We supply tethered watch stations to builders of security and rescue vehicles, which fit them under a roof hatch. We need the aircraft: a quadcopter that hangs day and thermal cameras over a site for days, powered through a cable from our ground reel. One operator must be able to swap the cameras for another payload in the field with one small tool. If ground power fails, the aircraft must come down by itself.

Reel, cable and landing ring exist already. The cable ends in a size 8 circular plug with an M12 x 0.75 coupling. The aircraft lands on a ring of 10 mm tube, 650 mm across its centre line, with the plug hanging free inside.

The maker is a small workshop for light aircraft and camera equipment. It can't lay up or machine carbon fibre, and no tool may cost more than one year's run can carry.

| Need | Target or limit |
|---|---|
| Volume | 150 a year |
| Space with rotors turning | 900 x 900 mm |
| Height without plug | 320 mm |
| Mass with payload | 3.2 kg |
| Payload | 0.8 kg, on four M3 in a 48 mm square |
| Working height | 60 m |
| Cable pull at 60 m | 3.6 N, up to 25° from plumb |
| Pull if the reel jams at full thrust | 50 N |
| Supply | 400 V DC, 1,000 W continuous |
| Flight without ground power | 2 min |
| Camera view | 15° above level to straight down |
| Level horizon | up to 30° of bank |
| Landing error on the ring | 30 mm |
| Free depth below the ring | 200 mm |
| Air and weather | -10 to 40 °C, IP54 |
| Cost to make | €4,000; tooling €20,000 in all |

**Design reasoning**

**What the numbers ask**

At 3.2 kg the rotors carry 3.2 × 9.81 + 3.6 = 35 N, or 8.8 N each. I size for 10 N each in the hover and about 20 N at full thrust. Full thrust against a jammed reel gives the brief's 50 N at the cable joint. Days aloft call for direct drives, few wearing parts and a closed hull.

**1. Rotors as large as the roof allows**

Large, slow propellers need the least power. With 20 mm between blades, the 900 mm square would take 440 mm propellers. Their 220 mm radius would strike the roof, which at blade height is about 215 mm from the rotor axis. I choose 368 mm propellers with the motors 449 mm apart. They sweep 449 + 368 = 817 mm and pass the roof by over 20 mm.

A hovering rotor takes 0.2 N·m at 4,500 rpm, which is 94 W at the shaft. The outrunner motors are rated 0.25 N·m, with a peak of 0.4 N·m.

**2. Cable in the middle, camera in the nose**

A plumb cable then pulls through the middle and doesn't tip the aircraft. With the camera there and the cable 87 mm aside, a jammed reel would add 50 × 0.087 = 4.4 N·m. Stacking the camera under the cable joint also loses, as the cable would have to pass through it. So a pod between the legs holds the cable joint, and the camera hangs ahead of it. Battery and converter sit behind the middle and offset part of the camera's weight.

**3. Arms that cool their own electronics**

Carbon tube would be lightest, but this shop can't machine it. Printed plastic would be some thirty times softer than aluminium. The arms are hexagonal 6063-T6 tubes, 26 mm across flats with a 1.2 mm wall.
- Just beyond the spigot, 20 N × 164 mm = 3.3 N·m on a section modulus of about 580 mm³ gives 6 MPa. Stiffness governs, not strength.
- The first sideways mode is estimated at 94 Hz, against 75 Hz in the hover. This needs a test.
- Each motor drive lies on the arm's lower flat and loses its heat through the tube.
- An extruded spigot is bonded 45 mm deep into the tray. Its nose is milled to 23.92 mm and the tube's root to 24 mm, so extrusion scatter doesn't loosen the joint.

**4. One leg plate for four jobs**

Each leg joins tray, pod, foot and landing skid. Together with arm and motor housing it closes a triangle. It is routed from 6 mm PA6-GF30 plate. A duct in its face takes the pod's leads up to the hull, under a 1 mm laminate cover.

The printed skids carry PA6 wear strips from 287 to 364 mm off centre. A 650 mm ring therefore stays under them with 38 mm of landing error.

**5. A cable joint that follows the cable**

A fixed socket would bend the cable at its plug. A two-axis cardan swings 30° each way, and a magnet and Hall sensor read the cable's angle. In a jam each of the hub's two pivot screws takes 25 N at 6.5 mm from its thread: 160 N·mm on an M3 core is about 120 MPa, against a yield of 210 MPa for the softest stainless screws (A2-50). The tightening stress comes on top and has to be worked out. The cage rests on the pod's floor, so the pull presses it into its seat. A thin silicone boot closes the opening.

**6. Power, heat and the way home**

- A quarter-brick converter turns 400 V into 24 V. At 1,000 W and 97% efficiency it loses 31 W.
- It is bolted to a finned block that closes a hole in the floor. A 40 mm fan cools the fins outside the hull.
- A 30 mm fan draws filtered air through the hull for the boards.
- An 18.5 V, 1.8 Ah battery joins through an ideal diode. At 29 A it lasts 1.8 / 29 h = 3.7 min.

**7. A balanced camera mount**

Geared servos would bring play into a 10x zoom picture. Three hollow-shaft direct-drive motors turn pan, roll and tilt, and the leads pass through their shafts. Wide pans are made by turning the whole aircraft. Each axis passes close to the centre of the mass that it turns: an estimated 0.45 kg at 0.5 mm asks 2.2 N·mm of a motor rated 60 N·mm. Steel trim weights take up scatter.

The printed yoke shrinks more in the cold than the aluminium head. The tilt motor alone therefore locates the head, and the far journal's shoulder stands 1 mm off its bearing.

**8. Processes for 150 a year**

| Pieces | Material and process | What it asks of the shape |
|---|---|---|
| Tray, pod, housings, skids, yoke | ASA, filament printed | melted-in inserts, lead-ins, room for scatter |
| Dome | ASA, vacuum formed | sloping sides, a nearly even wall |
| Deck, lids, covers, payload plate | phenolic laminate, routed | flat, 1 or 2 mm |
| Arms, spigots, heat sink | 6063-T6 profile, sawn and milled | constant section |
| Head and cable joint | 6061-T6, milled or turned | cutter radii, reamed bores |
| Boot | silicone, moulded | one small two-part mould |

Injection moulds for the 287 mm tray and the other housings would break the tooling limit. Printing needs none, and the cost aim decides for it. Anaerobic threadlocker cracks ASA, so screws in metal threads have a dry nylon patch.

**Bought parts**

Lift motors, propellers, drives, converter, fans, battery, flight controller, network boards, camera cores, camera-mount motors, bearings, connectors and screws.

**Leads**

- The 400 V pair climbs the rear left leg to fuses, varistor and filter.
- The angle sensor's cables climb the rear right leg.
- Motor leads run inside the arms.
- The payload's leads have a loop, so it comes out before it is unplugged.

**Order of assembly**

1. Melt the inserts into the tray; fit its sockets and filter mats.
2. Bond the spigots. Build each arm with its housing, drive and motor, and screw it on.
3. Fit heat sink with converter, fans and the power and filter boards.
4. Add the legs with their skids, then the pod with its finished cable joint.
5. Lay the pod's leads into the open ducts, then close covers, hatches and lid.
6. Add the deck with controller, network boards and battery. Screw down the dome on its foam gasket; its unequal hole spacing lets it fit one way only.
7. Slide in the camera mount, fit its catch, then propellers and cable plug.

**Service**

Two screws free the payload. It moves 3 mm forward, drops and comes out at the front. Twelve screws free the dome.

**Check against the brief**

- Volume: not shown; the printing and milling hours for 150 a year have to be worked out, and capacity to be tested.
- Space: met, 817 x 817 mm.
- Height: met, 277 mm over the aerial sockets. The parachute may stand at most 320 - 270 = 50 mm above the roof.
- Mass: missed. I estimate 3.6 kg, the price of aluminium and nylon where carbon is ruled out. The hover then needs (35.3 + 3.6) / 4 = 9.7 N a rotor, still within 10 N. The parachute and stiffer arms (see the weak spots) come on top, and beyond 0.1 kg they take the hover past 10 N; thinner tray walls and wider leg windows can't make up for them. Question to the buyer: can the station take 3.6 kg, the parachute and the stiffer arms?
- Payload: four M3 in a 48 mm square, met; 0.8 kg to be tested in flight. The swap takes one 2 mm hex key.
- 60 m with 3.6 N of pull: allowed for in the thrust; to be tested.
- Cable angle: met with the aircraft level, 30°; missed when the side that the cable leads off to dips by more than 30 - 25 = 5°. The flight controller, which reads the cable's angle, must limit that dip so that both together stay within 30°; to be tested in gusts.
- 50 N pull: pivot screws at 120 MPa; the whole path to be tested.
- Supply: 400 V met. Shaft power in the hover is 377 W; 1,000 W continuous depends on the heat test.
- Days aloft: not shown; the life of the rotors' and fans' bearings has to be worked out, then proven in a long run.
- Flight without ground power: 3.7 min by calculation; to be tested. The flight controller must start the landing by itself when the converter drops out; a trial from 60 m has to prove it.
- View: met with the aircraft level, 20° up to 90° down; pitched nose down by more than 5°, it no longer reaches 15° up, and pitched nose up it no longer reaches straight down. To look straight down in wind, the flight controller must turn the nose into it. 15° up against the wind stays missed beyond those 5°, as a head turned 15 + 30 = 45° up would strike the yoke and have the hull's nose in its picture: can the buyer accept that?
- Horizon: met, 35° each way.
- Landing error: met, 38 mm.
- Depth below the ring: met, 176 mm to the end of the plug's sleeve.
- Air and IP54: to be tested. The battery charges only between 3 and 44 °C, so in frost it must start full. The flight controller, which reads the battery's voltage, must refuse take-off until it is; after a landing on the battery in frost, the aircraft has to be brought into the warm to charge.
- Cost and tooling: not costed. Printing, sawn profiles and routed sheet serve them. Before release, all pieces must be priced against €4,000, and extrusion dies, dome form and boot mould against €20,000.

Weak spots, all still open:
- The aircraft can't fly on three rotors, so the safety of people below is missed. The roof must carry a parachute, clear of the satellite aerial, that has its own battery and in a fall cuts the drives and then opens. Its lines must hold on the arms' sockets, as the jerk would tear off the thin dome; its size and lowest useful height have to be worked out and tested.
- Short bursts of thrust cross the arms' resonance, as 6,500 rpm is 108 Hz. The arms must become more than (108 / 94)² = 1.3 times as stiff.
- The feet are for standing with the plug off, as the plug hangs below them. A flat drop of about 5 cm on to a hard floor is estimated to be their limit. Is that enough for the buyer's crews? If not, the feet need soft pads.

The model below has neither the parachute nor the stiffer arms yet. I won't release it for flight without them and the take-off lock.

design.py (build123d, millimetres) builds the pieces and their assembly, and ends with product, the parts list, where each made piece names the folder of its shop programs. Part 1 of 4:

FILE: design.py
"""Tethered camera quadcopter. The nose points to -y, the aircraft's left is +x; heights count from the plane of the feet."""
import functools
import math

from build123d import *


TETHER_D, TETHER_DRAWN = 1.8, 180

# Body: a long hexagon, seen from above
BELLY, RIM = 185, 212
FLOOR, TRAY_WALL = 2.4, 2  # the tray's heights are whole layers of 0.3
SIDE_ANGLE, SIDE, END = 25, 103.5, 141.5  # the side walls' angle to the centre line; the side and end walls' distance from the middle
LIP, LIP_HEIGHT, LEDGE, LEDGE_HEIGHT = 2, 2, 9, 3.5  # the rim, outside and inside the wall
CORNER_FACET = ((48, 141.5, 193), (25, 141.5, 185), (59, 119, 185))
WAIST_FACET = ((114, 0, 196), (99, 33, 185), (99, -33, 185))
BAY_WIDTH, BAY_FRONT, BAY_REAR = 80, -129, -26
BAY_ROOF, BAY_TOP, BAY_WALL = 213.5, 215, 1.8
STRIP_Z, STRIP_HEIGHT, STRIP_THICK, STRIP_PITCH, STRIP_EYE, STRIP_BOSS = 200, 13, 3, 28.5, 43, 7
AUX_AT = (-66, -20)
PAYLOAD_SOCKET, PAYLOAD_PLUG, PLUG_ELBOW = (31, -37), (12, 20), (8, 26, 14.5)  # behind the gimbal's plate; the plug's body, and its elbow's diameter, length and distance from the roof

# Dome
GASKET, GASKET_GAP, COLLAR_D = 1.8, 1.2, 5.8  # the dome's screws tighten on collars, which leave the foam two thirds of its thickness
DOME_TOP, DOME_INSET = 270, 2
DOME_WALL, DOME_FLANGE = 1.5, 1.7
DOME_BASE = RIM + GASKET_GAP
DOME_FOOT = DOME_BASE + DOME_FLANGE
END_SLOPE, SIDE_SLOPE = 66, 70
END_ROOF, SIDE_ROOF = (66, 29, (0, 120, 257)), (0, 24.5, (98, 0, 249))  # bearing, slope and a point of each roof facet
SCALLOP, DOME_SCREW_INSET, END_SCREW_X, SIDE_SCREW_Y = 8.5, 4.5, 22, (36, 92)
REAR_SCREW_X = 17  # closer than the front pair, so that the dome and its compass go on one way only
STUD_AT, STUD_PAD = (53, 68), 17
ROOF_SCREW_X, ROOF_SCREW_Y = 38.5, -20

# Arms: places along an arm count from the middle of the aircraft
ARM_BEARINGS = (315, 45, 135, 225)  # front left, rear left, rear right, front right
HANDS = (-1, 1, -1, 1)  # the side of each leg that carries its cover
MOTOR_R, ARM_Z = 317.5, 198
ARM_ROOT, ARM_TIP, ARM_FLATS = 121, 287, 26
ROOT_SCREW_R, DRIVE_R, TIP_SCREW_R, TOP_SCREW_R = 145, 205, 265, 279
SPIGOT_FROM, SPIGOT_TO, SPIGOT_FLATS, SPIGOT_WALL, SPIGOT_RIB = 76, 153, 23.4, 1.3, 4.5
SPIGOT_WEB, SPIGOT_SLOT, SPIGOT_GROOVE, GROOVE_LEAD_IN = 5.6, 3.4, (6.4, 3.2), 0.3  # the leg's screw passes inside the web, and its tenon bears in the groove
ARM_WALL, SOCKET_FLATS, SOCKET_WIDTH, LEAD_IN = 1.2, 23.6, 31, 0.5
ARM_SEAT, SEAT_CORNER, SEAT_PLAY, SEAT_DEPTH = 24, 4, 0.08, SPIGOT_TO - ARM_ROOT + 0.5  # the arm's root and the spigot are both milled, to this fit
SPIGOT_NOSE, SPIGOT_STOCK = (ARM_SEAT - SEAT_PLAY, SEAT_CORNER + 0.5), 24.3  # flats and corner radius of the end that carries the arm; flats as extruded
DRAIN_D, ARM_DRAIN_R, HOUSING_DRAINS, GUTTER = 2.5, 170, ((-11, 0), (2.5, 7.3), (2.5, -7.3)), (-45, 4, -8.5)  # the gutter's start, width and floor, under the phase plug
GROMMET_THICK, SLIT = 1, 0.2
SUPPLY_D, SUPPLY_AT, SUPPLY_PITCH, SIGNAL_D, SIGNAL_AT = 2.3, (6, 197), 3.4, 1.2, (6, 202)  # where a drive's leads enter the body, beside the web
HATCH_FROM, HATCH_WIDTH, HATCH_LEDGE, HATCH_SEAT = 59, 9, 2, 0.9  # for the plugs of the pod's leads, ahead of each rear leg
DRIVE_LENGTH, PHASE_PLUG, PHASE_PLUG_AT = 70, (20, 13, 5.2), (-28, 0, -2.9)  # a mated pair of MR30 plugs

# Motor housing and mount: from the motor's axis, at the height of the arm's
HOUSING_D, PIN_X, PIN_Z, PIN_SEAT = 40, 9, -3, 12.5
HOUSING_BORE, HOUSING_PLUG, LUG_WIDTH, LUG_THICK = 31, 29, 8, 8.4
MOUNT_D, MOUNT_THICK, MOUNT_BORE, EAR_THICK, EAR_WIDTH, EAR_GAP = 34, 3, 7, 3, 8, 8.6
LEADS_AT, LEADS_HOLE, LEADS_CIRCLE, SLEEVE_THICK, MOUNT_SHELF = (-8, 8), 8, 3.8, 3, 3
LAMP_Z, LAMP_PITCH = 1.5, 9
LAMP_SEAT, LAMP_BOARD, LAMP_SOCKET = 14.4, (10, 15, 1), 4
LENS_D, LENS_LENGTH, LENS_FLANGE, LENS_GAP = 4.4, 4, (5.6, 0.8), 1.2  # a lens is bonded in ahead of each LED

# Lift motor 3512 and propeller
MOTOR_D, MOTOR_HEIGHT, MOTOR_FOOT = 42, 30, 9
MOTOR_BOLTS, MOTOR_SHAFT, STATOR_D = 25, 4, 35  # four M3 on the usual 25 mm circle
PROP_D, PROP_HUB, PROP_THICK, PROP_BOLTS, CAP_THICK, CAP_BORE = 368, 20, 3.5, 12, 2.5, 4.2
BLADE = ((7, 13, 0, 3.2, 1.1), (22, 15, 6, 2.8, 1.6), (42, 28, 20, 2.4, -0.5), (64, 36, 18, 2.2, -1.5), (100, 33, 12, 1.8, 0),
         (140, 25, 9, 1.4, 1.2), (170, 17, 7, 1.1, 2), (PROP_D / 2, 9, 6, 0.8, 2.5))  # radius, chord, angle, thickness, height
PROP_ANGLES = (165, 68, 103, 84)

# Legs and skids, in the leg's plane: (distance from the middle, height, corner radius)
LEG_THICK, COVER_THICK, LEG_INNER, LEG_BAR = 6, 1, 60, 80
LEG_PLAY, POD_PLAY, POD_PAD = 0.25, 0.4, (7.5, 11)  # the legs are faced to their thickness, and have that much room a side in the prints; they bear on the pod's ramped pads
LEG_TONGUE = ((287, 151), (306, 151, 3), (315, 158, 3), (312, 168, 3), (300, 174, 3))
LEG_HEAD, LEG_TOP = (90, 109), ARM_Z - SPIGOT_FLATS / 2 + SPIGOT_GROOVE[1]
LEG_TENON = ((LEG_HEAD[1], LEG_TOP, 1), (LEG_HEAD[0] + 7, LEG_TOP, 1))
LEG_OUTSIDE = ((139, 84, 8), (LEG_HEAD[1], BELLY))
LEG_INSIDE = ((LEG_HEAD[0], BELLY), (LEG_HEAD[0], 173, 5), (108, 150, 40), (112.5, LEG_BAR, 6), (LEG_INNER, LEG_BAR))
LEG_KNEE = ((LEG_INNER, 54), (83.5, 27, 14), (80.5, 15, 14))
LEG_OUTLINE = ((71, 0, 1.5), (79, 0, 3), *LEG_TONGUE, *LEG_OUTSIDE, *LEG_TENON, *LEG_INSIDE, *LEG_KNEE)
LEG_WINDOWS = (((71.5, 53, 3), (100.5, 21, 4), (123.5, 37.5, 3), (118.5, 66.5, 3), (88, 66.5, 4)),
               ((142.5, 79, 3), (151, 57.5, 3), (208.5, 99, 3), (202.5, 112, 3)),
               ((205.5, 113.5, 2.5), (211.5, 101.5, 2.5), (258.5, 135.5, 2), (256, 140.5, 2)))
COVER_OUTLINE = ((LEG_INNER, 58), (71.5, 53, 1), (88, 66.5, 4), (118.5, 66.5, 3), (123.5, 37.5, 3), (151, 57.5, 3), (142.5, 79, 3),
                 (204, 112.5, 2), (200.5, 118.5, 2), *LEG_OUTSIDE, *LEG_INSIDE)
COVER_SCREWS = ((108.5, 167), (130, 102), (199, 114), (145, 58), (128, 45))
POD_SCREW, LEG_SCREW_R = (67, 67), 103
BARREL, BARREL_Z = (6, 5), 178  # the cross dowel that the leg's screw goes into, under the cover
SCREW_HOLE_DEPTH = LEG_TOP - BARREL_Z + BARREL[0] / 2 + 1.5
DUCT_Z, DUCT_WIDTH, DUCT_DEPTH = 74, 4, 3.5  # the wire duct under the cover
DUCT_PATH = ((LEG_INNER - 3, DUCT_Z), (121, DUCT_Z), (113, 150), (93.5, 177), (93.5, LEG_TOP + 2))
DUCT_SIDE, DUCT_LEAD = (LEG_THICK - DUCT_DEPTH) / 2, 1.6
SKID_THICK, SOLE, SKID_SCREWS = 12, 149, ((310, 161), (301.5, 155.5))
SKID_OUTLINE = ((280, SOLE), (367, SOLE), (367, 151.5), (362, 155, 3), (318, 162.5, 4), (318, 169, 4), (333, 181, 3), (333, BELLY), (314.5, BELLY), (269.5, 160), (269.5, 158))
WEAR_FROM, WEAR_TO, WEAR_WIDTH, WEAR_THICK, WEAR_SEAT = 287, 364, 9, 2, 0.6

# Pod and tether joint
POD_FLOOR, POD_FOOT, POD_SLOPE, POD_WALL, POD_SEAT, POD_MOUTH = 36, 62, 36, 2, 40.5, 46
POD_FRONT, POD_FLANK, POD_FRONT_R, POD_REAR_R = -32, (68.5, 8), 73, 81
POD_CLOCK_Z, CLOCK_SUNK, LID_SCREWS = 55.5, 1.5, ((0, -28), (52.5, -39), (56.5, 20), (0, 40), (-56.5, 20), (-52.5, -39))
LID_THICK, LID_GASKET, LID_GAP, LID_COLLAR = 2, 1.5, 1, 6.5  # the lid's screws tighten on collars, which leave the foam two thirds of its thickness
POD_RIM = LEG_BAR - LID_THICK - LID_GAP
POD_GROMMET, POD_DRAIN_D, DRAIN_SPOTS = (5.6, 6, 3), 2, ((-12, 29), (12, 29))
VENT_AT, VENT_DIP, VENT_D = (66, 22, 56), 20, 18
RETAINER_D, RETAINER_THICK, RETAINER_BOLTS, RETAINER_Z = 57, 2, 51.5, 35.2
BOOT_D, BOOT_WALL, BOOT_FLANGE, BOOT_GAP = 55.2, 0.6, 1, 0.8  # the ring's rim bears on the pod, and leaves the boot's flange this gap
PIVOT_Z, SWING = 53, 30
HUB_D, HUB_NECK, HUB_BORE, HUB_BELOW, HUB_ABOVE, HUB_THREADED = 20, 16, 11.25, 17.5, 12, 10
BOOT_Z = RETAINER_Z + RETAINER_THICK
HUB_GROOVE = (14, -6, 1.5)  # diameter, lower flank and width of the boot's groove, close under the pivot
BOOT_FOLDS = ((11.5, 10.2), (14, -4.5), (17.5, 2), (20, -3.5), (22, 0))  # radius and height of the corners of its lower face
SHELL_THREAD, SHELL_PITCH, RECEPTACLE_BACK = 12, 0.75, 7  # the receptacle's M12 x 0.75
CARDAN_D, CARDAN_HEIGHT, CAGE_D, CAGE_BORE, CAGE_FLANGE, CAGE_RIM, CAGE_LIP, CAGE_EYE = 39, 10, 49, 41, 56, 5, 3, 24
CAGE_FOOT = POD_SEAT - PIVOT_Z
CARDAN_BORE = round(HUB_D / math.cos(math.radians(SWING)) + CARDAN_HEIGHT * math.tan(math.radians(SWING)), 1)
CAGE_STOP = round((CARDAN_D * math.sin(math.radians(SWING)) + CARDAN_HEIGHT * math.cos(math.radians(SWING))) / 2, 1)
PIVOT_BEARING, PIVOT_FLANGE, PIVOT_PLAY = (4, 8, 3), (9.2, 0.6), 0.05  # flanged bearings MF84ZZ, slid on shoulder screws whose heads locate them
PIVOT_SEAT, SEAT_LEAD_IN, FLANGE_FACE, SHOULDER_FACE, PIVOT_THREAD = PIVOT_BEARING[1] + 0.02, 0.3, 11, 5, 4
CAGE_BEARING_R, RING_BEARING_R, CAGE_SHOULDER, HUB_SHOULDER = 24, 17.7, 5, 8  # the bearings' outer faces, and the lengths of the screws' shoulders
SENSOR_Y, SENSOR_PITCH = 17, 14

# Converter and its cooling
BRICK, BRICK_Y, BRICK_BOLTS = (37, 58, 13), 107.5, (26.2, 47.2)  # the standard quarter brick, with base plate holes 1.030 x 1.860 inch apart
BRICK_PAD = 0.2  # the thermal pad under it
SINK_FROM, SINK_TO, SINK_HEIGHT, SINK_BASE, SINK_CORNER, FIN, FINS = 76, 139, 25, 4.5, 9, 1.2, 11
FIN_PITCH = BRICK_BOLTS[0] / 5  # so that every thread lies between two fins
SINK_WIDTH = (FINS - 1) * FIN_PITCH + FIN
SINK_BOLTS = (9 * FIN_PITCH, 44)
FAN_SIZE, FAN_DEPTH, FAN_BOLTS, FAN_BORE, FAN_HUB, SHROUD_DEPTH, GUARD_THICK = 40, 20, 32, 37.4, 21, 8, 1  # a standard 40 mm fan
FAN_Z, FAN_LEAD = BELLY - FAN_SIZE / 2 - 0.5, (29, 59)
LEAD_GROMMET, GROMMET_FLANGE = (10, 2.5, 1), (13, 1.2)  # hole, bore and panel of a slit rubber grommet; the hole passes the fan's plug

# The hull's air: 1.2 litres a second come in through the floor beside the battery, and leave into the payload bay; both ways are filtered
HULL_FAN_SIZE, HULL_FAN_DEPTH, HULL_FAN_BOLTS, HULL_FAN_BORE, HULL_FAN_HUB, HULL_FAN_AT = 30, 10, 24, 28.4, 15, (43.5, 94)  # a standard 30 mm fan
INLET_D, AIR_SLOT, AIR_PITCH, AIR_SLOTS, MAT_THICK = 26, 3.2, 5.2, 5, 3
OUTLET_AT, OUTLET_HEIGHT, OUTLET_MAT = (-98, 203.5), 17, (30, 21)

# Boards, deck and battery
BOARD_Z, BOARD_THICK = 192.5, 1.6
POWER_AT, POWER_BOARD, POWER_BOLTS = (0, 14), (72, 68), (62, 58)
FILTER_AT, FILTER_BOARD, FILTER_BOLTS = (72.5, 0), (32, 80), (22, 70)
DRIVE_SOCKET_Y = 16.5
OUTLETS = {"controller": (2.5, -29), "network": (-11.5, -29), "payload": (15.5, -29), "accessory": (-21.5, -29), "fan": (21.5, 29), "hull fan": (12.8, 29),
           "thermistor": (-21.5, 29)}
FILTER_PLUGS = {"tether": (0, -9), "converter": (0, 29.5), "data": (0, -35)}
POST_X, POST_Y, POST_LENGTH = 46, (-117, -79, -41), 30
DECK_Z, DECK_THICK, DECK_WIDTH = BELLY + FLOOR + POST_LENGTH, 2, 104
DECK_TOP = DECK_Z + DECK_THICK
DECK_SCREWS = ((80, -11), (91, -11), (98, 9))  # on each arm's socket: along the arm and across it
DECK_EAR, DECK_WAIST, DECK_REAR = ((96, -16, 5), (103, 5, 5), (103, 14, 5)), 20, 91
DECK_HOLE, POST_HOLE = 4, 3.6  # they take up the scatter of the print and of its inserts
PILOT_Y, PILOT_BOLTS, DAMPER = -2, 30.5, 8  # the flight controllers' usual 30.5 mm square
GEL_MOUNT, GEL = (8, 15), (6, 8)  # a mount, and the gel between its ends: the controller's 30 g ring at 39 Hz upright and 16 Hz sideways, under the rotors' 75
MODULE_AT, MODULE_BOARD, MODULE_BOLTS, MODULE_FOOT = ((0, -46), (0, -76), (0, -106)), (38, 28), (32, 22), 4  # in a file, so that every socket faces free room
DECK_WINDOWS = (((32, -12), (14, 20)), ((-32, -12), (14, 20)), (PAYLOAD_SOCKET, (14, 14)), ((0, PILOT_Y), (20, 20)), *((at, (22, 18)) for at in MODULE_AT),
                ((32, -98), (12, 26)), ((-32, -98), (12, 26)))
CLIP_AT, CLIP = (-33, -29), (10, 9, 5)  # takes the pull of the dome's lead
BATTERY, BATTERY_Y, PAD_THICK, STRAP_X, STRAP = (104, 35, 29), 62, 2, 28, (16, 1)
CRADLE_FLOOR, CRADLE_WALL, CRADLE_HEIGHT, CRADLE_LUG_Y = 1.5, 1.6, 9, 22
GROUND_PLANE, GROUND_POST = (86, 56, 1), 15

# Gimbal: from the point where its roll and tilt axes cross. Each axis passes through the centre of the mass that it turns
GIMBAL_Y, GIMBAL_Z, PAN_BEHIND, ROLL_ASIDE = -87, 119, 12, 1
PAN_Y = GIMBAL_Y + PAN_BEHIND
PAN_ANGLE, ROLL_ANGLE, TILT_ANGLE = -4, 1, -2
PAN_RANGE, ROLL_RANGE, TILT_RANGE = 26, 36, (-21, 91)  # to the stops; the controller keeps a degree off them
PAYLOAD_Z, PAYLOAD_FRONT, PAYLOAD_WIDTH, PLATE_THICK, DAMPER_PITCH = BELLY + 2.1, -124, 76, 2, 48  # in the bay
PAYLOAD_LEDGE, SWAY, STOP_GAP = 3, 3.5, 0.05  # the gimbal has that much room on its dampers
PAYLOAD_TOP = PAYLOAD_Z + PLATE_THICK
PLATE_Z = PAYLOAD_TOP + DAMPER
CATCH, CATCH_Y, CATCH_PITCH = (42, 11, 5), -122, 28
TORQUER_D, TORQUER_HEIGHT = 35, 14
TORQUER_BORE, STATOR_BOLTS, ROTOR_BOLTS, TORQUER_LEAD = 6, 25, 17, (11, 0)
WEB, WIRE_HOLE, PILOT_HOLE, LEAD_SLOT = 2.5, 9, 15, 4  # the wall that a gimbal motor is screwed to, and its holes for the motor's pilots and leads
HANGER_TOP = PLATE_Z - TORQUER_HEIGHT - GIMBAL_Z
PAN_LUG_Y, PAN_LUG_D, TILT_PIN_R, TILT_PIN = 28, 5, 9, (2, 10)  # end stops
PIN_PRESS = 0.02  # what a reamed hole is under the m6 pin that is pressed in
HANGER_DISC, HANGER_DISC_THICK, HANGER_WIDTH, HANGER_FRONT, HANGER_KNEE, HANGER_UNDER, HANGER_BACK = 46, 8, 36, 34, 39, 36, 75
YOKE_FRONT, YOKE_BACK, YOKE_HEIGHT, YOKE_OUTER, IDLER_INNER, IDLER_OUTER = 41, 51, 34, 61, -45, -61
YOKE_BEAM, YOKE_CORNER, YOKE_GUSSET, YOKE_COVER = 20, 19, 11.5, (-37, 41)
IDLER_NOSE, IDLER_KNEE, IDLER_CORNER, IDLER_GRIP, IDLER_HOLES = 13, 31, 9, 5, 22
IDLER_KEY, IDLER_KEY_Z, IDLER_PITCH = (2, 6, 2), 1.5, 9
HEEL_Y, IDLER_HEEL_Y, HEEL_ROOM = (10, 19), (5, 14), 3  # the heels of yoke and idler arm are bevelled, to pass pod and legs at any pan and roll
TILT_SEAT = (13.04, 5)  # a bearing 686 is bonded in
YOKE_DUCT = ((37, 43), (41.6, 43), (55.5, 29.1), (55.5, 27), (59.8, 27), (59.8, 31), (43.3, 47.5), (37, 47.5))  # for the wires, round the corner
HANGER_FACE = YOKE_BACK + TORQUER_HEIGHT

# Head: from near its middle, at the height of the lenses
HEAD_LEFT, HEAD_RIGHT, HEAD_TOP, HEAD_BOTTOM, HEAD_FACE, HEAD_SPLIT, HEAD_BACK, HEAD_WALL = -40, 39, 32, -25, -32, -15, 26, 1.5
AXIS_Y, AXIS_Z, HEAD_EDGE = -3, 1.8, 0.7  # where the tilt axis passes; the chamfer round the head's front and back
TRIM_RAIL, TRIM_X, TRIM_PITCH, TRIM_HOLES, TRIM_TAPPED = (50, 4, 7), -5, 7, 7, 3.6  # a row of blind threads along the head's back
TRIM_WEIGHT, TRIM_COUNT, TRIM_TRAVEL = (38, 18, 1), 3, 10  # their number trims the head fore and aft, their slots up and down, and the row of threads sideways
SHAFT_SEAL, ROW, DESICCANT = 3, 1.25, (16, 16, 3)  # the leads lie in rows that far apart in the motors' shafts
YOKE_INNER = HEAD_RIGHT + TORQUER_HEIGHT
CREST, SHOULDER, KEEL, CHEEK, CHIN = (-29, 23), 21, (-12, 34), 17, -21
WINDOW_X, WINDOW_D, WINDOW_BOLTS, BEZEL_THICK, LENS_X, HOOD_D, HOOD_LENGTH, HOOD_SPIGOT = 12, 30, 35, 6, -23.5, 33, 20, 24
FACE_FLANGE, FACE_WALL, FACE_GRIP, FACE_TAPPED, WINDOW_SEAT = 3, 4, 6, 7, (WINDOW_D + 0.2, 1.6)
FACE_SPOTS, FACE_PINS, FACE_PIN = ((-8.5, -21.5), (30.5, -21.5), (-25.5, 28.5), (19.5, 28.5)), ((-25.5, 22), (19.5, 22.5)), (2, 6)
PIN_DEPTH, FACE_PIN_SLIP = FACE_PIN[1] / 2 + 0.5, FACE_PIN[0] + 0.1
FACE_PLAY, HOOD_FOOT = 0.4, 1.2  # the face goes in between trunnion and tilt motor with that room a side, and a chamfer at the hood's foot passes the trunnion
HOOD_GROOVE = (20.8, 2, 2)  # diameter, lower flank and width for an O-ring 18 x 1.5 round the thermal lens
POINTER_AT, POINTER_SCREWS = (-8, 18), ((-14, 20), (-4, 23.5))
TRUNNION_D, TRUNNION_THICK, TRUNNION_SPIGOT, TRUNNION_BOLTS = 31, 1.5, 21, 26
JOURNAL_FLOAT = 1  # the trunnion's shoulder stands that far off the bearing's inner ring
ZOOM, THERMAL_Y, THERMAL_NOSE = (30, 39), 4, -26
ZOOM_SCREWS, THERMAL_SCREWS = ((WINDOW_X, 20), (WINDOW_X + 8, -1)), ((LENS_X, 7), (-18.5, 21))
GYRO_Z, GYRO_PITCH = 24, 28

# Standard parts: head diameter and height, key
SUNK_HEAD = {2: 4.48, 2.5: 5.6, 3: 6.72, 4: 8.96}  # ISO 10642
CROSS_HEAD = 6.3  # ISO 7046, M3
HEADS = {("ISO4762", 1.6): (3, 1.6, 1.5), ("ISO4762", 2): (3.8, 2, 1.5), ("ISO4762", 3): (5.5, 3, 2.5), ("ISO4762", 4): (7, 4, 3), ("ISO7380", 2.5): (4.7, 1.4, 1.5),
         ("ISO7380", 3): (5.7, 1.65, 2), ("ISO7045", 2): (4, 1.6, 1.3), ("TAPPING", 2.2): (4.2, 1.83, 1.3), ("wafer", 3): (9, 1.5, 2),
         ("ISO7046", 3): (CROSS_HEAD, (CROSS_HEAD - 3) / 2, 3.2),
         **{("ISO10642", d): (SUNK_HEAD[d], (SUNK_HEAD[d] - d) / 2, key) for d, key in ((2, 1.3), (2.5, 1.5), (3, 2), (4, 2.5))}}

UP, DOWN, AHEAD, ASTERN, LEFT, RIGHT = (0, 0, 1), (0, 0, -1), (0, -1, 0), (0, 1, 0), (1, 0, 0), (-1, 0, 0)
STANDING, HANGING = (Align.CENTER, Align.CENTER, Align.MIN), (Align.CENTER, Align.CENTER, Align.MAX)


def facing(point, way=UP):
    """A place whose z axis points that way: the face that a screw's head bears on, or the mouth of a hole."""
    return Plane(origin=point, z_dir=way).location


def sunk(places, depth):
    return [place * Pos(0, 0, -depth) for place in places]


def turned_over(places):
    return [place * Rot(180, 0, 0) for place in places]


def grid(pitch_x, pitch_y, centre=(0, 0)):
    return [(centre[0] + i * pitch_x / 2, centre[1] + j * pitch_y / 2) for i, j in ((1, 1), (-1, 1), (-1, -1), (1, -1))]


def circle(diameter, count, start=0):
    return [(diameter / 2 * math.cos(a := math.radians(start + 360 * k / count)), diameter / 2 * math.sin(a)) for k in range(count)]


def bolts(place, spots, z=0, way=UP):
    return [place * facing((x, y, z), way) for x, y in spots]


def holes(places, diameter, depth):
    with Locations(*places):
        Cylinder(diameter / 2, depth, align=HANGING, mode=Mode.SUBTRACT)


def bosses(places, diameter, depth):
    with Locations(*places):
        Cylinder(diameter / 2, depth, align=HANGING)


def pillars(places, width, depth):
    """Square pillars, left standing in a room that is cut out later."""
    with Locations(*places):
        Box(width, width, depth, align=HANGING, mode=Mode.SUBTRACT)


def countersinks(places, diameter):
    with Locations(*places):
        Cone(0, diameter / 2, diameter / 2, align=HANGING, mode=Mode.SUBTRACT)


def lead_ins(places, bore, width=0.4):
    with Locations(*places):
        Cone(bore / 2 - width, bore / 2 + width, 2 * width, align=HANGING, mode=Mode.SUBTRACT)


def beside(arm, r, t):
    """The spot (x, y) that lies r along an arm and t across it."""
    return tuple((arm * Pos(r, t)).position)[:2]


def block(xs, ys, zs, mode=Mode.ADD):
    with Locations((sum(xs) / 2, sum(ys) / 2, sum(zs) / 2)):
        Box(abs(xs[1] - xs[0]), abs(ys[1] - ys[0]), abs(zs[1] - zs[0]), mode=mode)


def outline(corners):
    """A face through the corners (x, y) or (x, y, radius)."""
    with BuildSketch() as sketch:
        Polygon(*[corner[:2] for corner in corners], align=None)
        for x, y, *radius in corners:
            if radius:
                fillet(sketch.vertices().sort_by_distance((x, y, 0))[0], radius[0])
    return sketch.sketch


def prism(plane, face, depth, mode=Mode.ADD, both=False):
    extrude(plane * face, amount=depth, dir=plane.z_dir, both=both, mode=mode)


def turned(corners, mode=Mode.ADD):
    """Revolves the half section (radius, z) about z."""
    revolve(Plane.XZ * outline(corners), Axis.Z, mode=mode)


def hexagon(flats, corner=0):
    with BuildSketch() as sketch:
        RegularPolygon(flats / 2, 6, major_radius=False)
        if corner:
            fillet(sketch.vertices(), corner)
    return sketch.sketch


def hexagon_taper(plane, flats, length, corner=0):
    """A hexagon on the plane that narrows at 45 degrees."""
    return extrude(plane * hexagon(flats, corner), amount=length, dir=plane.z_dir, taper=45, mode=Mode.PRIVATE)


def air_slots(length):
    with BuildSketch() as slots:
        with GridLocations(AIR_PITCH, 0, AIR_SLOTS, 1):
            Rectangle(AIR_SLOT, length)
    return slots.sketch


def along_arm(r, way=LEFT):
    return Plane((r, 0, ARM_Z), x_dir=ASTERN, z_dir=way)


def sloped(bearing, slope, point):
    b, s = math.radians(bearing), math.radians(slope)
    return Vector(point), Vector(math.sin(s) * math.cos(b), math.sin(s) * math.sin(b), math.cos(s))


def through(a, b, c, inside):
    normal = (Vector(b) - Vector(a)).cross(Vector(c) - Vector(a)).normalized()
    return Vector(a), normal * math.copysign(1, normal.dot(Vector(a) - Vector(inside)))


def cut_facets(facets, inset=0, mirrors=((1, 1), (-1, 1), (-1, -1), (1, -1))):
    """Cuts away what lies outside each facet (a point and its normal) and outside its mirror images."""
    for point, normal in facets:
        p = point - normal * inset
        for n, (i, j) in {(round(normal.X * i, 6) + 0, round(normal.Y * j, 6) + 0): (i, j) for i, j in mirrors}.items():
            split(bisect_by=Plane((p.X * i, p.Y * j, p.Z), z_dir=(normal.X * i, normal.Y * j, normal.Z)), keep=Keep.BOTTOM)


def side_x(y, inset=0):
    """Where the body's side wall stands at y."""
    return (SIDE - inset - abs(y) * math.sin(math.radians(SIDE_ANGLE))) / math.cos(math.radians(SIDE_ANGLE))


def body_plan(inset=0, radius=()):
    end, x, waist = END - inset, side_x(END - inset, inset), side_x(0, inset)
    return outline([(*corner, *radius) for corner in ((waist, 0), (x, end), (-x, end), (-waist, 0), (-x, -end), (x, -end))])


# Where things sit, in the aircraft
HERE, TRAY = Location(), Rot(0, 0, 90)
ARMS = [Rot(0, 0, bearing) for bearing in ARM_BEARINGS]
LEGS = [arm * Rot(90, 0, 0) for arm in ARMS]
HOUSINGS = [arm * Pos(MOTOR_R, 0, ARM_Z) for arm in ARMS]
ARM_TOP = ARM_Z + ARM_FLATS / 2
MOTORS = [arm * Pos(MOTOR_R, 0, ARM_TOP) for arm in ARMS]
BELLS = [motor * Rot(0, 0, angle - bearing) for motor, angle, bearing in zip(MOTORS, PROP_ANGLES, ARM_BEARINGS)]
PROPS = sunk(BELLS, -MOTOR_HEIGHT)
LAMP_PLACE = Plane((LAMP_SEAT - LAMP_BOARD[2], 0, LAMP_Z), x_dir=ASTERN, z_dir=LEFT).location
LAMPS = [housing * LAMP_PLACE for housing in HOUSINGS]
DOME_SPOTS = [*((side * x, end * (END - DOME_SCREW_INSET)) for x, end in ((REAR_SCREW_X, 1), (END_SCREW_X, -1)) for side in (1, -1)),
              *(spot for y in SIDE_SCREW_Y for spot in grid(2 * side_x(y, DOME_SCREW_INSET), 2 * y))]
DOME_SCREWS, RIM_INSERTS = bolts(HERE, DOME_SPOTS, DOME_FOOT), bolts(HERE, DOME_SPOTS, RIM)
STUDS = bolts(HERE, [(side * STUD_AT[0], STUD_AT[1]) for side in (1, -1)], DOME_TOP)
ROOF_SCREWS = bolts(HERE, [(side * ROOF_SCREW_X, ROOF_SCREW_Y) for side in (1, -1)], DOME_TOP)
GROUND = Pos(0, ROOF_SCREW_Y, DOME_TOP - DOME_WALL - GROUND_POST - GROUND_PLANE[2])
STRIP = Plane((0, -END, STRIP_Z), x_dir=LEFT, z_dir=AHEAD).location
STRIP_SPOTS, EYE_SPOTS = [(k * STRIP_PITCH, 0) for k in (-1, 0, 1)], [(k * STRIP_EYE, 0) for k in (-1, 1)]
POST_SPOTS = [(side * POST_X, y) for y in POST_Y for side in (1, -1)]
DECK_SPOTS = [beside(arm, r, hand * t) for arm, hand in zip(ARMS, HANDS) for r, t in DECK_SCREWS]
BOARD_SPOTS = [*grid(*POWER_BOLTS, POWER_AT), *grid(*FILTER_BOLTS, FILTER_AT)]
SINK_SPOTS, BRICK_SPOTS = grid(*SINK_BOLTS, (0, BRICK_Y)), grid(*BRICK_BOLTS, (0, BRICK_Y))
SHROUD_SPOTS = [(side * SINK_BOLTS[0] / 2, SINK_FROM - SHROUD_DEPTH / 2) for side in (1, -1)]
FAN = Plane((0, SINK_FROM - SHROUD_DEPTH, FAN_Z), x_dir=LEFT, z_dir=AHEAD).location
HULL_FAN = Pos(*HULL_FAN_AT, BOARD_Z) * Rot(0, 0, SIDE_ANGLE)
HULL_FAN_SEATS = bolts(HULL_FAN, grid(HULL_FAN_BOLTS, HULL_FAN_BOLTS))
AIR_OUTLETS = [Plane((side * (BAY_WIDTH / 2 + BAY_WALL), *OUTLET_AT), x_dir=ASTERN, z_dir=(side, 0, 0)).location for side in (1, -1)]
CATCH_SPOTS = [(side * CATCH_PITCH / 2, CATCH_Y) for side in (1, -1)]
DAMPER_SPOTS, PILOT_SPOTS = grid(DAMPER_PITCH, DAMPER_PITCH, (0, PAN_Y)), grid(PILOT_BOLTS, PILOT_BOLTS, (0, PILOT_Y))
CRADLE_SPOTS = [(0, BATTERY_Y + side * CRADLE_LUG_Y) for side in (1, -1)]
MODULE_SPOTS = [spot for centre in MODULE_AT for spot in grid(*MODULE_BOLTS, centre)]
ARM_SCREWS = [facing((r, 0, ARM_Z + way[2] * ARM_FLATS / 2), way) for r, way in ((ROOT_SCREW_R, UP), (ROOT_SCREW_R, DOWN), (TIP_SCREW_R, UP), (TIP_SCREW_R, DOWN), (TOP_SCREW_R, UP))]
HOUSING_INSERTS = sunk(ARM_SCREWS[2:], (ARM_FLATS - SPIGOT_FLATS) / 2)
DRIVE_SCREW, LEG_SCREW = facing((DRIVE_R, 0, BELLY), DOWN), facing((LEG_SCREW_R, 0, ARM_Z + SPIGOT_FLATS / 2))
ARM_DRAIN, ROOT_SEATS = facing((ARM_DRAIN_R, 0, BELLY), DOWN), sunk(ARM_SCREWS[:2], (ARM_FLATS - SPIGOT_NOSE[0]) / 2)
LEG_TOP_HOLE = facing((LEG_SCREW_R, LEG_TOP, 0), ASTERN)
MOUNT_SPOTS, HOUSING_SPOTS = circle(MOTOR_BOLTS, 2), circle(MOTOR_BOLTS, 2, 90)
CAP_SEATS = bolts(HERE, circle(PROP_BOLTS, 2), CAP_THICK)
SIDE_SCREWS = [facing((PIN_X, side * PIN_SEAT, PIN_Z), (0, side, 0)) for side in (1, -1)]
LUG_INSERTS = [facing((MOTOR_R + PIN_X, ARM_Z + PIN_Z, side * LUG_THICK / 2), (0, 0, side)) for side in (1, -1)]
POD_INSERTS = [leg * facing((*POD_SCREW, hand * LEG_THICK / 2), (0, 0, -hand)) for leg, hand in zip(LEGS, HANDS)]
POD_GROMMETS = [ARMS[k] * Plane((LEG_INNER - POD_PLAY - 1 - POD_GROMMET[2], HANDS[k] * DUCT_SIDE, DUCT_Z), x_dir=ASTERN, z_dir=LEFT).location for k in (1, 2)]
CLOCK_SCREW = facing((0, POD_FRONT + CLOCK_SUNK, POD_CLOCK_Z), AHEAD)
VENT = facing(VENT_AT, (math.cos(math.radians(VENT_DIP)), 0, -math.sin(math.radians(VENT_DIP))))
RETAINER_SPOTS = circle(RETAINER_BOLTS, 6, 0)
PIVOT = Pos(0, 0, PIVOT_Z)
CAGE_BEARINGS, RING_BEARINGS = ([facing(Vector(way) * r, way) for way in ways] for r, ways in ((CAGE_BEARING_R, (LEFT, RIGHT)), (RING_BEARING_R, (ASTERN, AHEAD))))
RING_SHOULDERS, HUB_SHOULDERS = sunk(CAGE_BEARINGS, CAGE_SHOULDER - PIVOT_PLAY), sunk(RING_BEARINGS, HUB_SHOULDER - PIVOT_PLAY)
CAGE_CLOCK = facing((0, -CAGE_D / 2, POD_CLOCK_Z - PIVOT_Z), AHEAD)
SENSOR_SPOTS = [(side * SENSOR_PITCH / 2, SENSOR_Y) for side in (1, -1)]

# Where things sit in the gimbal
PAN_AXIS = Pos(0, PAN_Y, GIMBAL_Z)
PAN = PAN_AXIS * Rot(0, 0, PAN_ANGLE) * Pos(0, -PAN_BEHIND)
ROLL = PAN * Rot(0, ROLL_ANGLE, 0)
YOKE = ROLL * Pos(-ROLL_ASIDE, 0)
TILT = YOKE * Rot(TILT_ANGLE, 0, 0)
HEAD = TILT * Pos(0, -AXIS_Y, -AXIS_Z)
PAN_MOTOR = Plane((0, PAN_BEHIND, HANGER_TOP + TORQUER_HEIGHT), x_dir=LEFT, z_dir=DOWN).location
ROLL_MOTOR = Plane((0, HANGER_FACE, 0), x_dir=LEFT, z_dir=AHEAD).location
TILT_MOTOR = Plane((YOKE_INNER, 0, 0), x_dir=ASTERN, z_dir=RIGHT).location
MOTOR_ON_HEAD = Pos(0, AXIS_Y, AXIS_Z) * TILT_MOTOR
STATORS = [Pos(0, GIMBAL_Y, GIMBAL_Z) * PAN_MOTOR, PAN * ROLL_MOTOR, YOKE * TILT_MOTOR]
ROTORS = [PAN * PAN_MOTOR, ROLL * ROLL_MOTOR, TILT * TILT_MOTOR]
STATOR_SPOTS, ROTOR_SPOTS, CAP_SPOTS = circle(STATOR_BOLTS, 4, 45), circle(ROTOR_BOLTS, 4, 45), circle(HANGER_DISC - 8, 4, 45)
HANGER_CAP_SCREWS = bolts(Pos(0, PAN_BEHIND), CAP_SPOTS, HANGER_TOP - HANGER_DISC_THICK, DOWN)
HANGER_BACK_SCREWS = [facing((x, HANGER_BACK, z), ASTERN) for x, z in (*((side * 14.5, z) for z in (HANGER_TOP - 4, 22) for side in (1, -1)), (0, -14.5))]
YOKE_SIDE_SCREWS = [facing((YOKE_OUTER, 0, side * (YOKE_HEIGHT / 2 - 3.7)), LEFT) for side in (1, -1)]
YOKE_FRONT_SCREWS = [facing((x, YOKE_FRONT, z), AHEAD) for x, z in ((-33, 0), (37.5, 6.5), (37.5, -6.5))]
IDLER_JOINT = Pos(IDLER_INNER, (YOKE_FRONT + YOKE_BACK) / 2, IDLER_KEY_Z)
IDLER_SCREWS = [IDLER_JOINT * facing((0, 0, side * IDLER_PITCH / 2), RIGHT) for side in (1, -1)]
FACE = Plane.XZ.offset(-HEAD_FACE).location
FACE_SCREWS = [facing((x, HEAD_SPLIT + FACE_GRIP, z), ASTERN) for x, z in FACE_SPOTS]
FACE_PIN_HOLES = [facing((x, HEAD_SPLIT, z), AHEAD) for x, z in FACE_PINS]
TRUNNION = Plane((HEAD_LEFT, AXIS_Y, AXIS_Z), x_dir=ASTERN, z_dir=RIGHT).location
TILT_PIN_HOLE = facing((-TILT_PIN_R, 0, TRUNNION_THICK))
BEZEL = FACE * Pos(WINDOW_X, 0)
BEZEL_SPOTS, TRUNNION_SPOTS = circle(WINDOW_BOLTS, 6, 90), circle(TRUNNION_BOLTS, 3)
CAMERA_SCREWS = [*bolts(HERE, ZOOM_SCREWS, HEAD_BOTTOM, DOWN), *bolts(HERE, THERMAL_SCREWS, CHIN, DOWN)]
TRIM = Plane((TRIM_X, HEAD_BACK + TRIM_RAIL[1], AXIS_Z), x_dir=LEFT, z_dir=ASTERN).location
TRIM_THREADS = bolts(TRIM, [((k - TRIM_HOLES // 2) * TRIM_PITCH, 0) for k in range(TRIM_HOLES)])
TRIM_SPOTS = [(side * 2 * TRIM_PITCH, 0) for side in (1, -1)]
GYRO_SCREWS = [facing((sum(CREST) / 2 + side * GYRO_PITCH / 2, HEAD_BACK, GYRO_Z), ASTERN) for side in (1, -1)]


# ---------------------------------------------------------------- body

def tray_hull(inset, floor):
    with BuildPart() as hull:
        prism(Plane.XY.offset(BELLY + floor), body_plan(inset), RIM - BELLY - floor)
        cut_facets([through(*facet, (0, 0, RIM)) for facet in (CORNER_FACET, WAIST_FACET)], inset)
    return hull.part


def hatch_plan(play=0):
    start, end, half = HATCH_FROM - HATCH_LEDGE - play, LEG_HEAD[0] - 0.4 + play, HATCH_WIDTH / 2 + HATCH_LEDGE + play
    return outline([(start, -half, 2), (end, -half, 2), (end, half, 2), (start, half, 2)])


def leg_slot(mouth, end):
    """The section of a printed slot that a leg goes into from below, with its lead-in."""
    half = LEG_THICK / 2 + LEG_PLAY
    flank = [(half + LEAD_IN, mouth), (half, mouth + LEAD_IN), (half, end)]
    return outline([*flank, *((-t, z) for t, z in reversed(flank))])


def make_hatch_cover():
    # Bedded in sealant over the pod's leads, which lie in the spigot's groove
    with BuildPart() as plate:
        prism(Plane.XY, hatch_plan(), COVER_THICK)
    return plate.part

def make_tray():
    # The arm sockets with the legs' mortises, the hatches, the air slots, the payload bay's ledge and the bosses for deck
    with BuildPart() as room:
        add(tray_hull(TRAY_WALL, FLOOR))
        under_ledge = RIM - LEDGE_HEIGHT
        cut_facets([sloped(90, 45, (0, END - LEDGE, under_ledge)), sloped(SIDE_ANGLE, 45, (side_x(0, LEDGE), 0, under_ledge))])
        prism(Plane.XY.offset(under_ledge - 1), body_plan(LEDGE), LEDGE_HEIGHT + 1)
    with BuildPart() as socket:
        block((SPIGOT_FROM, ARM_ROOT), (-SOCKET_WIDTH / 2, SOCKET_WIDTH / 2), (BELLY, RIM))
        prism(Plane.XY.offset(BELLY), Rot(0, 0, -ARM_BEARINGS[1]) * body_plan(1), RIM - BELLY, Mode.INTERSECT)
        prism(along_arm(SPIGOT_FROM), hexagon(ARM_FLATS), ARM_ROOT - SPIGOT_FROM)
        with BuildPart():  # the pad that the deck is screwed to
            block((SPIGOT_FROM, LEG_SCREW_R - 4), (-SOCKET_WIDTH / 2, SOCKET_WIDTH / 2), (RIM, DECK_Z))
            prism(Plane.XY.offset(RIM), Rot(0, 0, -ARM_BEARINGS[1]) * body_plan(LEDGE + 0.5), DECK_Z - RIM, Mode.INTERSECT)
    with BuildPart() as bore:
        prism(along_arm(SPIGOT_FROM), hexagon(SOCKET_FLATS), ARM_ROOT - SPIGOT_FROM)
        add(hexagon_taper(along_arm(ARM_ROOT, RIGHT), SOCKET_FLATS + 0.6, LEAD_IN))
        prism(Plane.YZ.offset(LEG_HEAD[0] - LEG_PLAY), leg_slot(BELLY, ARM_Z), LEG_HEAD[1] - LEG_HEAD[0] + 2 * LEG_PLAY)
    with BuildPart() as hatch:
        prism(Plane.XY.offset(BELLY), hatch_plan(0.2), HATCH_SEAT)
        block((HATCH_FROM, SPIGOT_FROM), (-HATCH_WIDTH / 2, HATCH_WIDTH / 2), (BELLY, BELLY + FLOOR))
        block((SPIGOT_FROM, LEG_HEAD[0] - 2), (-HATCH_WIDTH / 2 - HATCH_LEDGE - 0.2, HATCH_WIDTH / 2 + HATCH_LEDGE + 0.2), (BELLY, BELLY + FLOOR))
        block((SPIGOT_FROM, LEG_HEAD[0]), (-HATCH_WIDTH / 2 - HATCH_LEDGE + 1, HATCH_WIDTH / 2 + HATCH_LEDGE - 1), (BELLY, BELLY + FLOOR))
    bay = outline([(x, y, 5) for x, y in grid(BAY_WIDTH, BAY_REAR - BAY_FRONT, (0, (BAY_FRONT + BAY_REAR) / 2))])
    bay_outside = outline([(x, y, 5 + BAY_WALL) for x, y in grid(BAY_WIDTH + 2 * BAY_WALL, BAY_REAR - BAY_FRONT + 2 * BAY_WALL, (0, (BAY_FRONT + BAY_REAR) / 2))])
    with BuildSketch() as grille:
        add(air_slots(INLET_D))
        Circle(INLET_D / 2 - 0.5, mode=Mode.INTERSECT)
    with BuildPart() as tray:
        add(tray_hull(0, 0))
        prism(Plane.XY.offset(RIM - LIP_HEIGHT), body_plan(-LIP, (4,)), LIP_HEIGHT)
        add(room.part, mode=Mode.SUBTRACT)
        for arm, hand in zip(ARMS, HANDS):  # arm sockets
            add(arm * (socket.part if hand > 0 else mirror(socket.part, Plane.XZ, mode=Mode.PRIVATE)))
            add(arm * bore.part, mode=Mode.SUBTRACT)
        holes([arm * facing((LEG_SCREW_R, 0, RIM)) for arm in ARMS], 6.4, RIM - LEG_SCREW.position.Z)
        add([arm * hatch.part for arm in ARMS[1:3]], mode=Mode.SUBTRACT)
        bosses(bolts(HERE, DECK_SPOTS, DECK_Z), 8, DECK_Z - RIM)
        holes(bolts(HERE, DECK_SPOTS, DECK_Z), 4, 6.6)
        prism(Plane.XY.offset(BELLY), bay_outside, BAY_TOP - BELLY)  # payload bay
        prism(Plane.XY.offset(BELLY), bay, BAY_ROOF - BELLY, Mode.SUBTRACT)
        block((-CATCH[0] / 2, CATCH[0] / 2), (BAY_FRONT, CATCH_Y + 5), (PAYLOAD_TOP, PAYLOAD_TOP + 9))
        holes(bolts(HERE, CATCH_SPOTS, PAYLOAD_TOP, DOWN), 4, 6.5)
        block((-CATCH[0] / 2, CATCH[0] / 2), (BAY_REAR - 6, BAY_REAR), (PAYLOAD_TOP + 0.2, PAYLOAD_TOP + 5))
        block((-CATCH[0] / 2, CATCH[0] / 2), (BAY_REAR - PAYLOAD_LEDGE, BAY_REAR), (BELLY, PAYLOAD_Z))
        holes([facing((*PAYLOAD_SOCKET, BAY_TOP))], 10.4, BAY_TOP - BAY_ROOF)
        for outlet in AIR_OUTLETS:
            prism(Plane(outlet), air_slots(OUTLET_HEIGHT), -BAY_WALL, Mode.SUBTRACT)
        bosses([HULL_FAN], INLET_D + 6, BOARD_Z - BELLY)  # the air inlet's well
        bosses(HULL_FAN_SEATS, 8, BOARD_Z - BELLY)
        holes([HULL_FAN], INLET_D, BOARD_Z - BELLY - FLOOR)
        holes(HULL_FAN_SEATS, 4, 6.6)
        prism(Plane(HULL_FAN), grille.sketch, BELLY - BOARD_Z, Mode.SUBTRACT)
        bosses(RIM_INSERTS, 7, 7)
        bosses(sunk(RIM_INSERTS, -GASKET_GAP), COLLAR_D, GASKET_GAP)
        holes(sunk(RIM_INSERTS, -GASKET_GAP), 3.5, GASKET_GAP + 5.8)
        bosses(bolts(STRIP, STRIP_SPOTS, -1), 8, 7)
        holes(bolts(STRIP, STRIP_SPOTS), 4, 6.5)
        bosses(bolts(HERE, BOARD_SPOTS, BOARD_Z), 8, BOARD_Z - BELLY)
        holes(bolts(HERE, BOARD_SPOTS, BOARD_Z), 4, 5.5)
        holes(bolts(HERE, POST_SPOTS + SINK_SPOTS + SHROUD_SPOTS, BELLY + FLOOR), 3.4, FLOOR)
        block((-BRICK[0] / 2 - 0.5, BRICK[0] / 2 + 0.5), (BRICK_Y - BRICK[1] / 2 - 0.5, BRICK_Y + BRICK[1] / 2 + 0.5), (BELLY, BELLY + FLOOR), Mode.SUBTRACT)
        holes([facing((*AUX_AT, BELLY + FLOOR))], 12.4, FLOOR)
        holes([facing((*FAN_LEAD, BELLY + FLOOR))], LEAD_GROMMET[0], FLOOR)
        holes([facing((*FAN_LEAD, BELLY + FLOOR))], GROMMET_FLANGE[0] + 2, FLOOR - 0.9)
    with BuildPart() as lengthwise:  # its length along x, as it lies in the printer
        add(TRAY.inverse() * tray.part)
    return lengthwise.part


def dome_hull(inset):
    """The dome's outside, or with an inset the room under it, down to the underside of its flange."""
    bottom = DOME_BASE
    with BuildPart() as hull:
        prism(Plane.XY.offset(bottom), body_plan(-LIP), DOME_TOP - inset - bottom)
        cut_facets([sloped(90, END_SLOPE, (0, END - DOME_INSET, DOME_FOOT)), sloped(SIDE_ANGLE, SIDE_SLOPE, (side_x(0, DOME_INSET), 0, DOME_FOOT)),
                    sloped(*END_ROOF), sloped(*SIDE_ROOF)], inset)
        fillet([edge for edge in hull.edges() if edge.center().Z > bottom + 0.1], 4 - inset)
        with Locations(*[(x, y, bottom) for x, y in DOME_SPOTS]):
            Cone(SCALLOP / 2 + inset, SCALLOP / 2 + inset + 1.5, 30, align=STANDING, mode=Mode.SUBTRACT)
        fillet([edge for edge in hull.edges(Select.NEW) if edge.center().Z > bottom + 0.1], 2 - inset)
        with BuildPart(mode=Mode.PRIVATE) as pad:
            turned([(0, -inset), (STUD_PAD / 2 - inset, -inset, 3 - inset), (STUD_PAD / 2 - inset + 3, -22), (0, -22)])
        add([stud * pad.part for stud in STUDS])
    return hull.part


def make_dome():
    # Vacuum formed from sheet
    with BuildPart() as dome:
        add(dome_hull(0))
        prism(Plane.XY.offset(DOME_BASE), body_plan(-LIP, (4,)), DOME_FLANGE)
        add(dome_hull(DOME_WALL), mode=Mode.SUBTRACT)
        holes(DOME_SCREWS, 3, DOME_FLANGE)
        holes(STUDS, 6.5, DOME_WALL)
        holes(ROOF_SCREWS, 3.4, DOME_WALL)
    return dome.part


def make_dome_gasket():
    # Squeezed between the tray's rim and the dome's flange
    with BuildPart() as gasket:
        prism(Plane.XY, body_plan(-LIP + 0.5, (4,)), GASKET)
        prism(Plane.XY, body_plan(LEDGE, (3,)), GASKET, Mode.SUBTRACT)
        holes(bolts(HERE, DOME_SPOTS, GASKET), COLLAR_D + 0.2, GASKET)
    return gasket.part


def make_front_strip():
    with BuildPart() as strip:
        with BuildSketch():
            SlotCenterToCenter(2 * STRIP_EYE, STRIP_HEIGHT)
        extrude(amount=STRIP_BOSS)
        inner = STRIP_EYE - STRIP_HEIGHT / 2
        prism(Plane.XZ, outline([(-inner + 4, STRIP_THICK), (inner - 4, STRIP_THICK), (inner, STRIP_BOSS), (-inner, STRIP_BOSS)]), STRIP_HEIGHT, Mode.SUBTRACT, both=True)
        holes(bolts(HERE, STRIP_SPOTS, STRIP_THICK), 3.4, STRIP_THICK)
        countersinks(bolts(HERE, STRIP_SPOTS, STRIP_THICK), CROSS_HEAD)
        holes(bolts(HERE, EYE_SPOTS, STRIP_BOSS), 4, STRIP_BOSS)
    return strip.part


# ---------------------------------------------------------------- arms

def make_arm():
    with BuildPart() as arm:
        with BuildSketch(along_arm(ARM_ROOT)):
            add(hexagon(ARM_FLATS))
            add(hexagon(ARM_FLATS - 2 * ARM_WALL), mode=Mode.SUBTRACT)
        extrude(amount=ARM_TIP - ARM_ROOT)
        prism(along_arm(ARM_ROOT), hexagon(ARM_SEAT, SEAT_CORNER), SEAT_DEPTH, Mode.SUBTRACT)
        holes([*ARM_SCREWS, DRIVE_SCREW], 3.2, ARM_WALL)
        holes([ARM_DRAIN], DRAIN_D, ARM_WALL)
    return arm.part


def spigot_section():
    """As extruded: a way for the leads on each side of a hollow web, and a groove with a lead-in along the underside."""
    width, depth = SPIGOT_GROOVE
    mouth = [(width / 2 + GROOVE_LEAD_IN, -SPIGOT_STOCK / 2), (width / 2 + GROOVE_LEAD_IN, -SPIGOT_FLATS / 2), (width / 2, GROOVE_LEAD_IN - SPIGOT_FLATS / 2)]
    foot = (Align.CENTER, Align.MIN)
    with BuildSketch() as section:
        add(hexagon(SPIGOT_STOCK))
        add(hexagon(SPIGOT_FLATS - 2 * SPIGOT_WALL), mode=Mode.SUBTRACT)
        Rectangle(SPIGOT_WEB, SPIGOT_FLATS)
        with Locations((0, -SPIGOT_FLATS / 2)):
            Rectangle(width + 2 * SPIGOT_WALL, depth + SPIGOT_WALL, align=foot)
            Rectangle(width, depth, align=foot, mode=Mode.SUBTRACT)
        add(outline([*mouth, *((-t, z) for t, z in reversed(mouth))]), mode=Mode.SUBTRACT)
        with Locations((0, depth / 2)):
            Rectangle(SPIGOT_SLOT, SPIGOT_FLATS - depth - 2 * SPIGOT_RIB, mode=Mode.SUBTRACT)
    return section.sketch


def make_arm_spigot():
    # Bonded into the tray up to its shoulder; the arm is screwed on to its nose, and the leg is drawn up against it
    flats, corner = SPIGOT_NOSE
    with BuildPart() as hull:
        prism(along_arm(SPIGOT_FROM), hexagon(SPIGOT_FLATS), ARM_ROOT - SPIGOT_FROM)
        prism(along_arm(ARM_ROOT), hexagon(flats, corner), SPIGOT_TO - ARM_ROOT - LEAD_IN)
        add(hexagon_taper(along_arm(SPIGOT_TO - LEAD_IN), flats, LEAD_IN, corner))
    with BuildPart() as spigot:
        prism(along_arm(SPIGOT_FROM), spigot_section(), SPIGOT_TO - SPIGOT_FROM)
        add(hull.part, mode=Mode.INTERSECT)
        holes(ROOT_SEATS, 3, SPIGOT_GROOVE[1] + SPIGOT_RIB + 1)
        holes([LEG_SCREW], 3.2, ARM_FLATS)
    return spigot.part


def make_arm_grommet():
    # Shuts the arm's socket from inside the body; slit, so that it goes round the drive's leads
    x, low = SUPPLY_AT[0], SUPPLY_AT[1] - SUPPLY_PITCH / 2 - ARM_Z
    with BuildPart() as grommet:
        with BuildSketch():
            add(hexagon(ARM_FLATS))
            with Locations((0, BELLY + FLOOR + 0.1 - ARM_Z)):
                Rectangle(2 * ARM_FLATS, ARM_FLATS, align=(Align.CENTER, Align.MAX), mode=Mode.SUBTRACT)
            with Locations((x, low), (x, low + SUPPLY_PITCH)):
                Circle(SUPPLY_D / 2, mode=Mode.SUBTRACT)
            with Locations((SIGNAL_AT[0], SIGNAL_AT[1] - ARM_Z)):
                Circle(SIGNAL_D / 2, mode=Mode.SUBTRACT)
            with Locations((x, low)):
                Rectangle(SLIT, ARM_FLATS, align=(Align.CENTER, Align.MIN), mode=Mode.SUBTRACT)
        extrude(amount=GROMMET_THICK)
    return grommet.part


def make_motor_housing():
    # The plug that goes into the arm, the room for the leads with its gutter and drains
    half, root, radius, corner = ARM_FLATS / 2, ARM_TIP - MOTOR_R, HOUSING_D / 2, ARM_FLATS / math.sqrt(3)
    with BuildPart() as room:
        with Locations((0, 0, FLOOR - half)):
            Cylinder(HOUSING_BORE / 2, ARM_FLATS, align=STANDING)
        block((LAMP_SEAT, radius), (-radius, radius), (-half, half - MOUNT_THICK), Mode.SUBTRACT)
        for side in (1, -1):  # cheeks that the side screws draw against the mount's ears
            block((PIN_X - LUG_WIDTH / 2, PIN_X + LUG_WIDTH / 2), (side * (EAR_GAP / 2 + EAR_THICK + 0.1), side * radius), (-half, PIN_Z + 5), Mode.SUBTRACT)
        holes(bolts(HERE, HOUSING_SPOTS, half), 9, ARM_FLATS)
    with BuildPart() as housing:
        with BuildSketch(Plane.XY.offset(-half)):
            Circle(radius)
            Polygon((root, -corner), *circle(HOUSING_D, 1, -100), *circle(HOUSING_D, 1, 100), (root, corner), align=None)
        extrude(amount=ARM_FLATS)
        cut_facets([through((root, corner, 0), (root, corner / 2, z), (-11, radius - 1.5, z), (0, 0, 0)) for z in (half, -half)], mirrors=((1, 1), (1, -1)))
        revolve(Rot(0, 0, -100) * (Plane.XZ * outline([(radius - 3, -half), (radius + 1.5, -half), (radius + 1.5, 6 - half)])), Axis.Z, 200, mode=Mode.SUBTRACT)
        with BuildSketch(Plane(Rot(0, 0, 100) * Plane.XZ.location), mode=Mode.PRIVATE) as bevel:
            Polygon((radius - 3, -half), (radius + 1.5, -half), (radius + 1.5, 6 - half), align=None)
        run_out = extrude(bevel.sketch, amount=-radius, mode=Mode.PRIVATE)
        add([run_out, mirror(run_out, Plane.XZ, mode=Mode.PRIVATE)], mode=Mode.SUBTRACT)
        prism(Plane((root, 0, 0), x_dir=ASTERN, z_dir=RIGHT), hexagon(SPIGOT_FLATS), HOUSING_PLUG)
        chamfer(housing.edges().group_by(Axis.X)[0], 0.8)
        add(room.part, mode=Mode.SUBTRACT)
        with BuildSketch(Plane.YZ):  # the wires' way into the arm
            add(outline([(8.5, 0), (5.5, 5.5), (-5.5, 5.5), (-8.5, 0), (-5.5, -5.5), (5.5, -5.5)]))
        extrude(amount=root - HOUSING_PLUG, mode=Mode.SUBTRACT)
        block((GUTTER[0], 0), (-GUTTER[1] / 2, GUTTER[1] / 2), (GUTTER[2], 0), Mode.SUBTRACT)
        holes(bolts(HERE, HOUSING_DRAINS, FLOOR - half), DRAIN_D, FLOOR)
        holes([facing((0, 0, half))], MOUNT_D + 0.3, MOUNT_THICK)
        lead_ins([facing((0, 0, half))], MOUNT_D + 0.3)
        block((PIN_X - LUG_WIDTH / 2 - 0.2, PIN_X + LUG_WIDTH / 2 + 0.2), (-LUG_THICK / 2 - 0.2, LUG_THICK / 2 + 0.2), (-half, 0), Mode.SUBTRACT)
        holes(bolts(HERE, HOUSING_SPOTS, half), 3.4, ARM_FLATS)
        holes(bolts(HERE, HOUSING_SPOTS, half - MOUNT_THICK - MOUNT_SHELF), 6, ARM_FLATS)
        holes(SIDE_SCREWS, 3.4, PIN_SEAT)
        holes(turned_over(SIDE_SCREWS), 6, radius)
        holes([Pos(-MOTOR_R, 0, -ARM_Z) * seat for seat in HOUSING_INSERTS], 4, 6.5)
        lamps = [facing((LAMP_SEAT, 0, LAMP_Z + k * LAMP_PITCH / 2), RIGHT) for k in (1, -1)]
        holes(lamps, LENS_D + 0.4, radius)
        holes(lamps, LENS_FLANGE[0] + 0.4, LENS_GAP + LENS_FLANGE[1])
        block((LAMP_SEAT, LAMP_SEAT + 1.2), (-2.7, 2.7), (LAMP_Z - LAMP_PITCH / 2, LAMP_Z + LAMP_PITCH / 2), Mode.SUBTRACT)  # room for the lamps' resistors
        with BuildSketch(Plane.YZ.offset(radius - 1.5)):  # the lamps' recess
            with Locations((0, LAMP_Z)):
                RectangleRounded(7, LAMP_PITCH + 7, 1.5)
        extrude(amount=2, mode=Mode.SUBTRACT)
    return housing.part


def make_motor_mount():
    # Carries the motor, two of whose screws also draw it down on the housing; its ears take the skid's lug between them
    top = ARM_FLATS / 2
    with BuildPart() as mount:
        with Locations((0, 0, top)):
            Cylinder(MOUNT_D / 2, MOUNT_THICK, align=HANGING)
        for side in (1, -1):
            block((PIN_X - EAR_WIDTH / 2, PIN_X + EAR_WIDTH / 2), (side * EAR_GAP / 2, side * (EAR_GAP / 2 + EAR_THICK)), (PIN_Z - 4, top - 1))
        holes([facing((0, 0, top))], MOUNT_BORE, MOUNT_THICK)  # for the shaft's end
        with BuildSketch(Plane.XY.offset(top)):  # open to the rim, as the motor's leads have their plug on
            SlotCenterPoint([1.5 * v for v in LEADS_AT], LEADS_AT, LEADS_HOLE)
        extrude(amount=-MOUNT_THICK, mode=Mode.SUBTRACT)
        holes(bolts(HERE, MOUNT_SPOTS + HOUSING_SPOTS, top), 3.2, MOUNT_THICK)
        countersinks(bolts(HERE, MOUNT_SPOTS, top - MOUNT_THICK, DOWN), SUNK_HEAD[3])
        holes(SIDE_SCREWS, 3.2, PIN_SEAT)
    return mount.part
